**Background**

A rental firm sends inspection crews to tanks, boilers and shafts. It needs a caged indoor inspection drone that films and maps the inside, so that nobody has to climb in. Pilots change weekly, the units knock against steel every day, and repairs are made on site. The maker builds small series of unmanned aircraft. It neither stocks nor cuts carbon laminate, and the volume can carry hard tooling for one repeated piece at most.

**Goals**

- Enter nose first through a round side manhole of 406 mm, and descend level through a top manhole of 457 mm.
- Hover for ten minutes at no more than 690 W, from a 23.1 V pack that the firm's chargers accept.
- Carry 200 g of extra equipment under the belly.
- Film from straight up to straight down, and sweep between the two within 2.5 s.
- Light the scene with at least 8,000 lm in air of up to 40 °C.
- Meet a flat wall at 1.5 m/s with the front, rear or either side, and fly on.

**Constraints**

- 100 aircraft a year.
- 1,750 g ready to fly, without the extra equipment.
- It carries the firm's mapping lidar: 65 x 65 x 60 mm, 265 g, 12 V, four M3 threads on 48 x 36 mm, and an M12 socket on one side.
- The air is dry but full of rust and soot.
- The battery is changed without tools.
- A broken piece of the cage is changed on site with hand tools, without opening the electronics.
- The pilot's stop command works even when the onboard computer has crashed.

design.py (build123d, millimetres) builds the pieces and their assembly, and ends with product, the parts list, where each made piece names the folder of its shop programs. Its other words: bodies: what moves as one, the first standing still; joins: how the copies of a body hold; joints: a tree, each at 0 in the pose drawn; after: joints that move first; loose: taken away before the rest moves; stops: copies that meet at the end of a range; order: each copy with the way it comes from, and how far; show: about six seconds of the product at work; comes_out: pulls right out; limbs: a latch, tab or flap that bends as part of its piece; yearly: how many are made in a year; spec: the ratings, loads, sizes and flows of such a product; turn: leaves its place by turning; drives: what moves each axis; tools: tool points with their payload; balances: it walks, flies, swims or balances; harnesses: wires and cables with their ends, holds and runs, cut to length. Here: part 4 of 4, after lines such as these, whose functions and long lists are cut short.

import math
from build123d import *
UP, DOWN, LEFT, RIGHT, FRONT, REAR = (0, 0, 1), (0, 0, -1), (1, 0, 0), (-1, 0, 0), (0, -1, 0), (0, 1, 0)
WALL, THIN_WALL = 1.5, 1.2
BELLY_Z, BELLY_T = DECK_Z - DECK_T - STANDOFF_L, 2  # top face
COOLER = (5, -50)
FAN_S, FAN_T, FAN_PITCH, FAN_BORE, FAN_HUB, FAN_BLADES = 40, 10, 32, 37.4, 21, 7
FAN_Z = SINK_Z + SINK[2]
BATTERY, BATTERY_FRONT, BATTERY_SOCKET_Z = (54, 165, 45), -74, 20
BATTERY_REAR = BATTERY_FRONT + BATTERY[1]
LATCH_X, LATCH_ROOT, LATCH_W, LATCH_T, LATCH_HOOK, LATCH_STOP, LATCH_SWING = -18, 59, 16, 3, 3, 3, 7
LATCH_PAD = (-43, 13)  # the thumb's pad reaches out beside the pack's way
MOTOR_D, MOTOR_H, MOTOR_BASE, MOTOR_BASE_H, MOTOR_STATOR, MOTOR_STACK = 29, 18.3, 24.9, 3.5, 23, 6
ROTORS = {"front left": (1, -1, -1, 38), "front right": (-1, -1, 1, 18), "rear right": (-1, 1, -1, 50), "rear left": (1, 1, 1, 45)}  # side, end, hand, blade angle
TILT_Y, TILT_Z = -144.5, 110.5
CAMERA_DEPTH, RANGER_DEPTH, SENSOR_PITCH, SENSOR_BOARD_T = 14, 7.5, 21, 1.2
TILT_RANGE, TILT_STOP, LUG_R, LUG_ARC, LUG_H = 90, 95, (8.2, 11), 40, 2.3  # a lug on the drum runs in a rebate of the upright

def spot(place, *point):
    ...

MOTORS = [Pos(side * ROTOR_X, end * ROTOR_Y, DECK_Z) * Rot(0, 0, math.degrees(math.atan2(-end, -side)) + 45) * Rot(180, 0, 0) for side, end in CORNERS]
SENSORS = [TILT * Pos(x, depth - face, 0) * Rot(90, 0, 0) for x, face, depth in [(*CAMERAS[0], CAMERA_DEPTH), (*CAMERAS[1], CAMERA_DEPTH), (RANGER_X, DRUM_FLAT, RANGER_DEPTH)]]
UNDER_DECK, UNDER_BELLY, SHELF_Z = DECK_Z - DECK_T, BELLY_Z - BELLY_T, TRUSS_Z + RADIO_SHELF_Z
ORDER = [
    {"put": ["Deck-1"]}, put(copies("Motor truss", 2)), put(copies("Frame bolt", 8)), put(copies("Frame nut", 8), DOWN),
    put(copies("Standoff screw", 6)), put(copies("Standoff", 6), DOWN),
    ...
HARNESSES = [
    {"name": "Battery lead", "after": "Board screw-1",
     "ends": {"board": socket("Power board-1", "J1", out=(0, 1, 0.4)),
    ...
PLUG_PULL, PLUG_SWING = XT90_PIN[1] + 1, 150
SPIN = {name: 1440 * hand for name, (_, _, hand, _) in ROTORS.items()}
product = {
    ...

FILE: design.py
    "joints": [
        {"name": "tilt", "type": "hinge", "on": "frame", "moves": "drum", "at": [0, TILT_Y, TILT_Z], "axis": RIGHT, "range": [-TILT_RANGE, TILT_RANGE]},
        *[{"name": name, "type": "hinge", "on": "frame", "moves": f"{name} rotor", "at": spot(motor, 0, 0, MOTOR_H / 2), "axis": UP} for name, motor in zip(ROTORS, MOTORS)],
        {"name": "fan", "type": "hinge", "on": "frame", "moves": "fan rotor", "at": [*COOLER, FAN_Z + FAN_T / 2], "axis": UP},
        {"name": "battery", "type": "slide", "on": "frame", "moves": "battery", "at": [0, 0, BELLY_Z + THIN_WALL + BATTERY[2] / 2], "axis": REAR,
         "range": [0, BATTERY[1]], "comes_out": True, "after": {"latch": LATCH_SWING, "plug.slide": PLUG_PULL, "plug.turn": PLUG_SWING}},
        {"name": "plug", "type": "turn-slide", "on": "frame", "moves": "plug", "at": [0, 130, UNDER_DECK], "axis": REAR, "about": LEFT,
         "range": {"slide": [0, PLUG_PULL], "turn": [0, PLUG_SWING]}, "after": {"plug.slide": PLUG_PULL}, "loose": True}],
    "limbs": [{"name": "latch", "of": "Battery tray-1", "box": [[LATCH_PAD[0] - 0.5, LATCH_ROOT + 1, -LATCH_T], [LATCH_X + LATCH_W / 2 + 0.5, BATTERY_REAR + LATCH_PAD[1] + 1, THIN_WALL + LATCH_HOOK + 0.5]],
               "at": [LATCH_X, LATCH_ROOT + 1, BELLY_Z + THIN_WALL - LATCH_T / 2], "axis": RIGHT, "range": [0, LATCH_SWING]}],
    "stops": [{"joint": "battery", "at": 0, "between": ["Battery-1", "Battery tray-1"]}],
    "drives": [
        {"joint": "tilt", "by": ["Servo case-1", "Servo output-1"], "rated": 0.06, "peak": 0.18, "speed": 90},
        # 5.5 mN m an amp: 15 A without end, 33 A at the peak; 28,000 rpm
        *[{"joint": name, "by": [f"Motor base-{k}", f"Motor bell-{k}"], "rated": 0.08, "peak": 0.18, "speed": 168000} for k, name in enumerate(ROTORS, 1)],
        {"joint": "fan", "by": ["Fan frame-1", "Fan rotor-1"], "rated": 0.0005, "peak": 0.001, "speed": 36000}],
    "tools": [{"on": "Main camera-1", "at": spot(SENSORS[0], 0, 0, CAMERA_DEPTH), "payload_kg": 0},
              {"on": "Belly plate-1", "at": [0, 9, UNDER_BELLY], "payload_kg": 0.2}],
    "balances": True,
    "harnesses": HARNESSES,
    "order": ORDER,
    "show": [{"light": True, "seconds": 0.5},
             *[{"move": {"tilt": tilt, "fan": 1440 * k, **{name: turn * k for name, turn in SPIN.items()}}, "seconds": 2, "steady": True}
               for k, tilt in enumerate((TILT_RANGE, -TILT_RANGE, 0), 1)]],
    "spec": {"size": [360, 320, 196], "grams": 1750, "volts": 23.1, "watts": 690, "run_hours": 0.17},
}
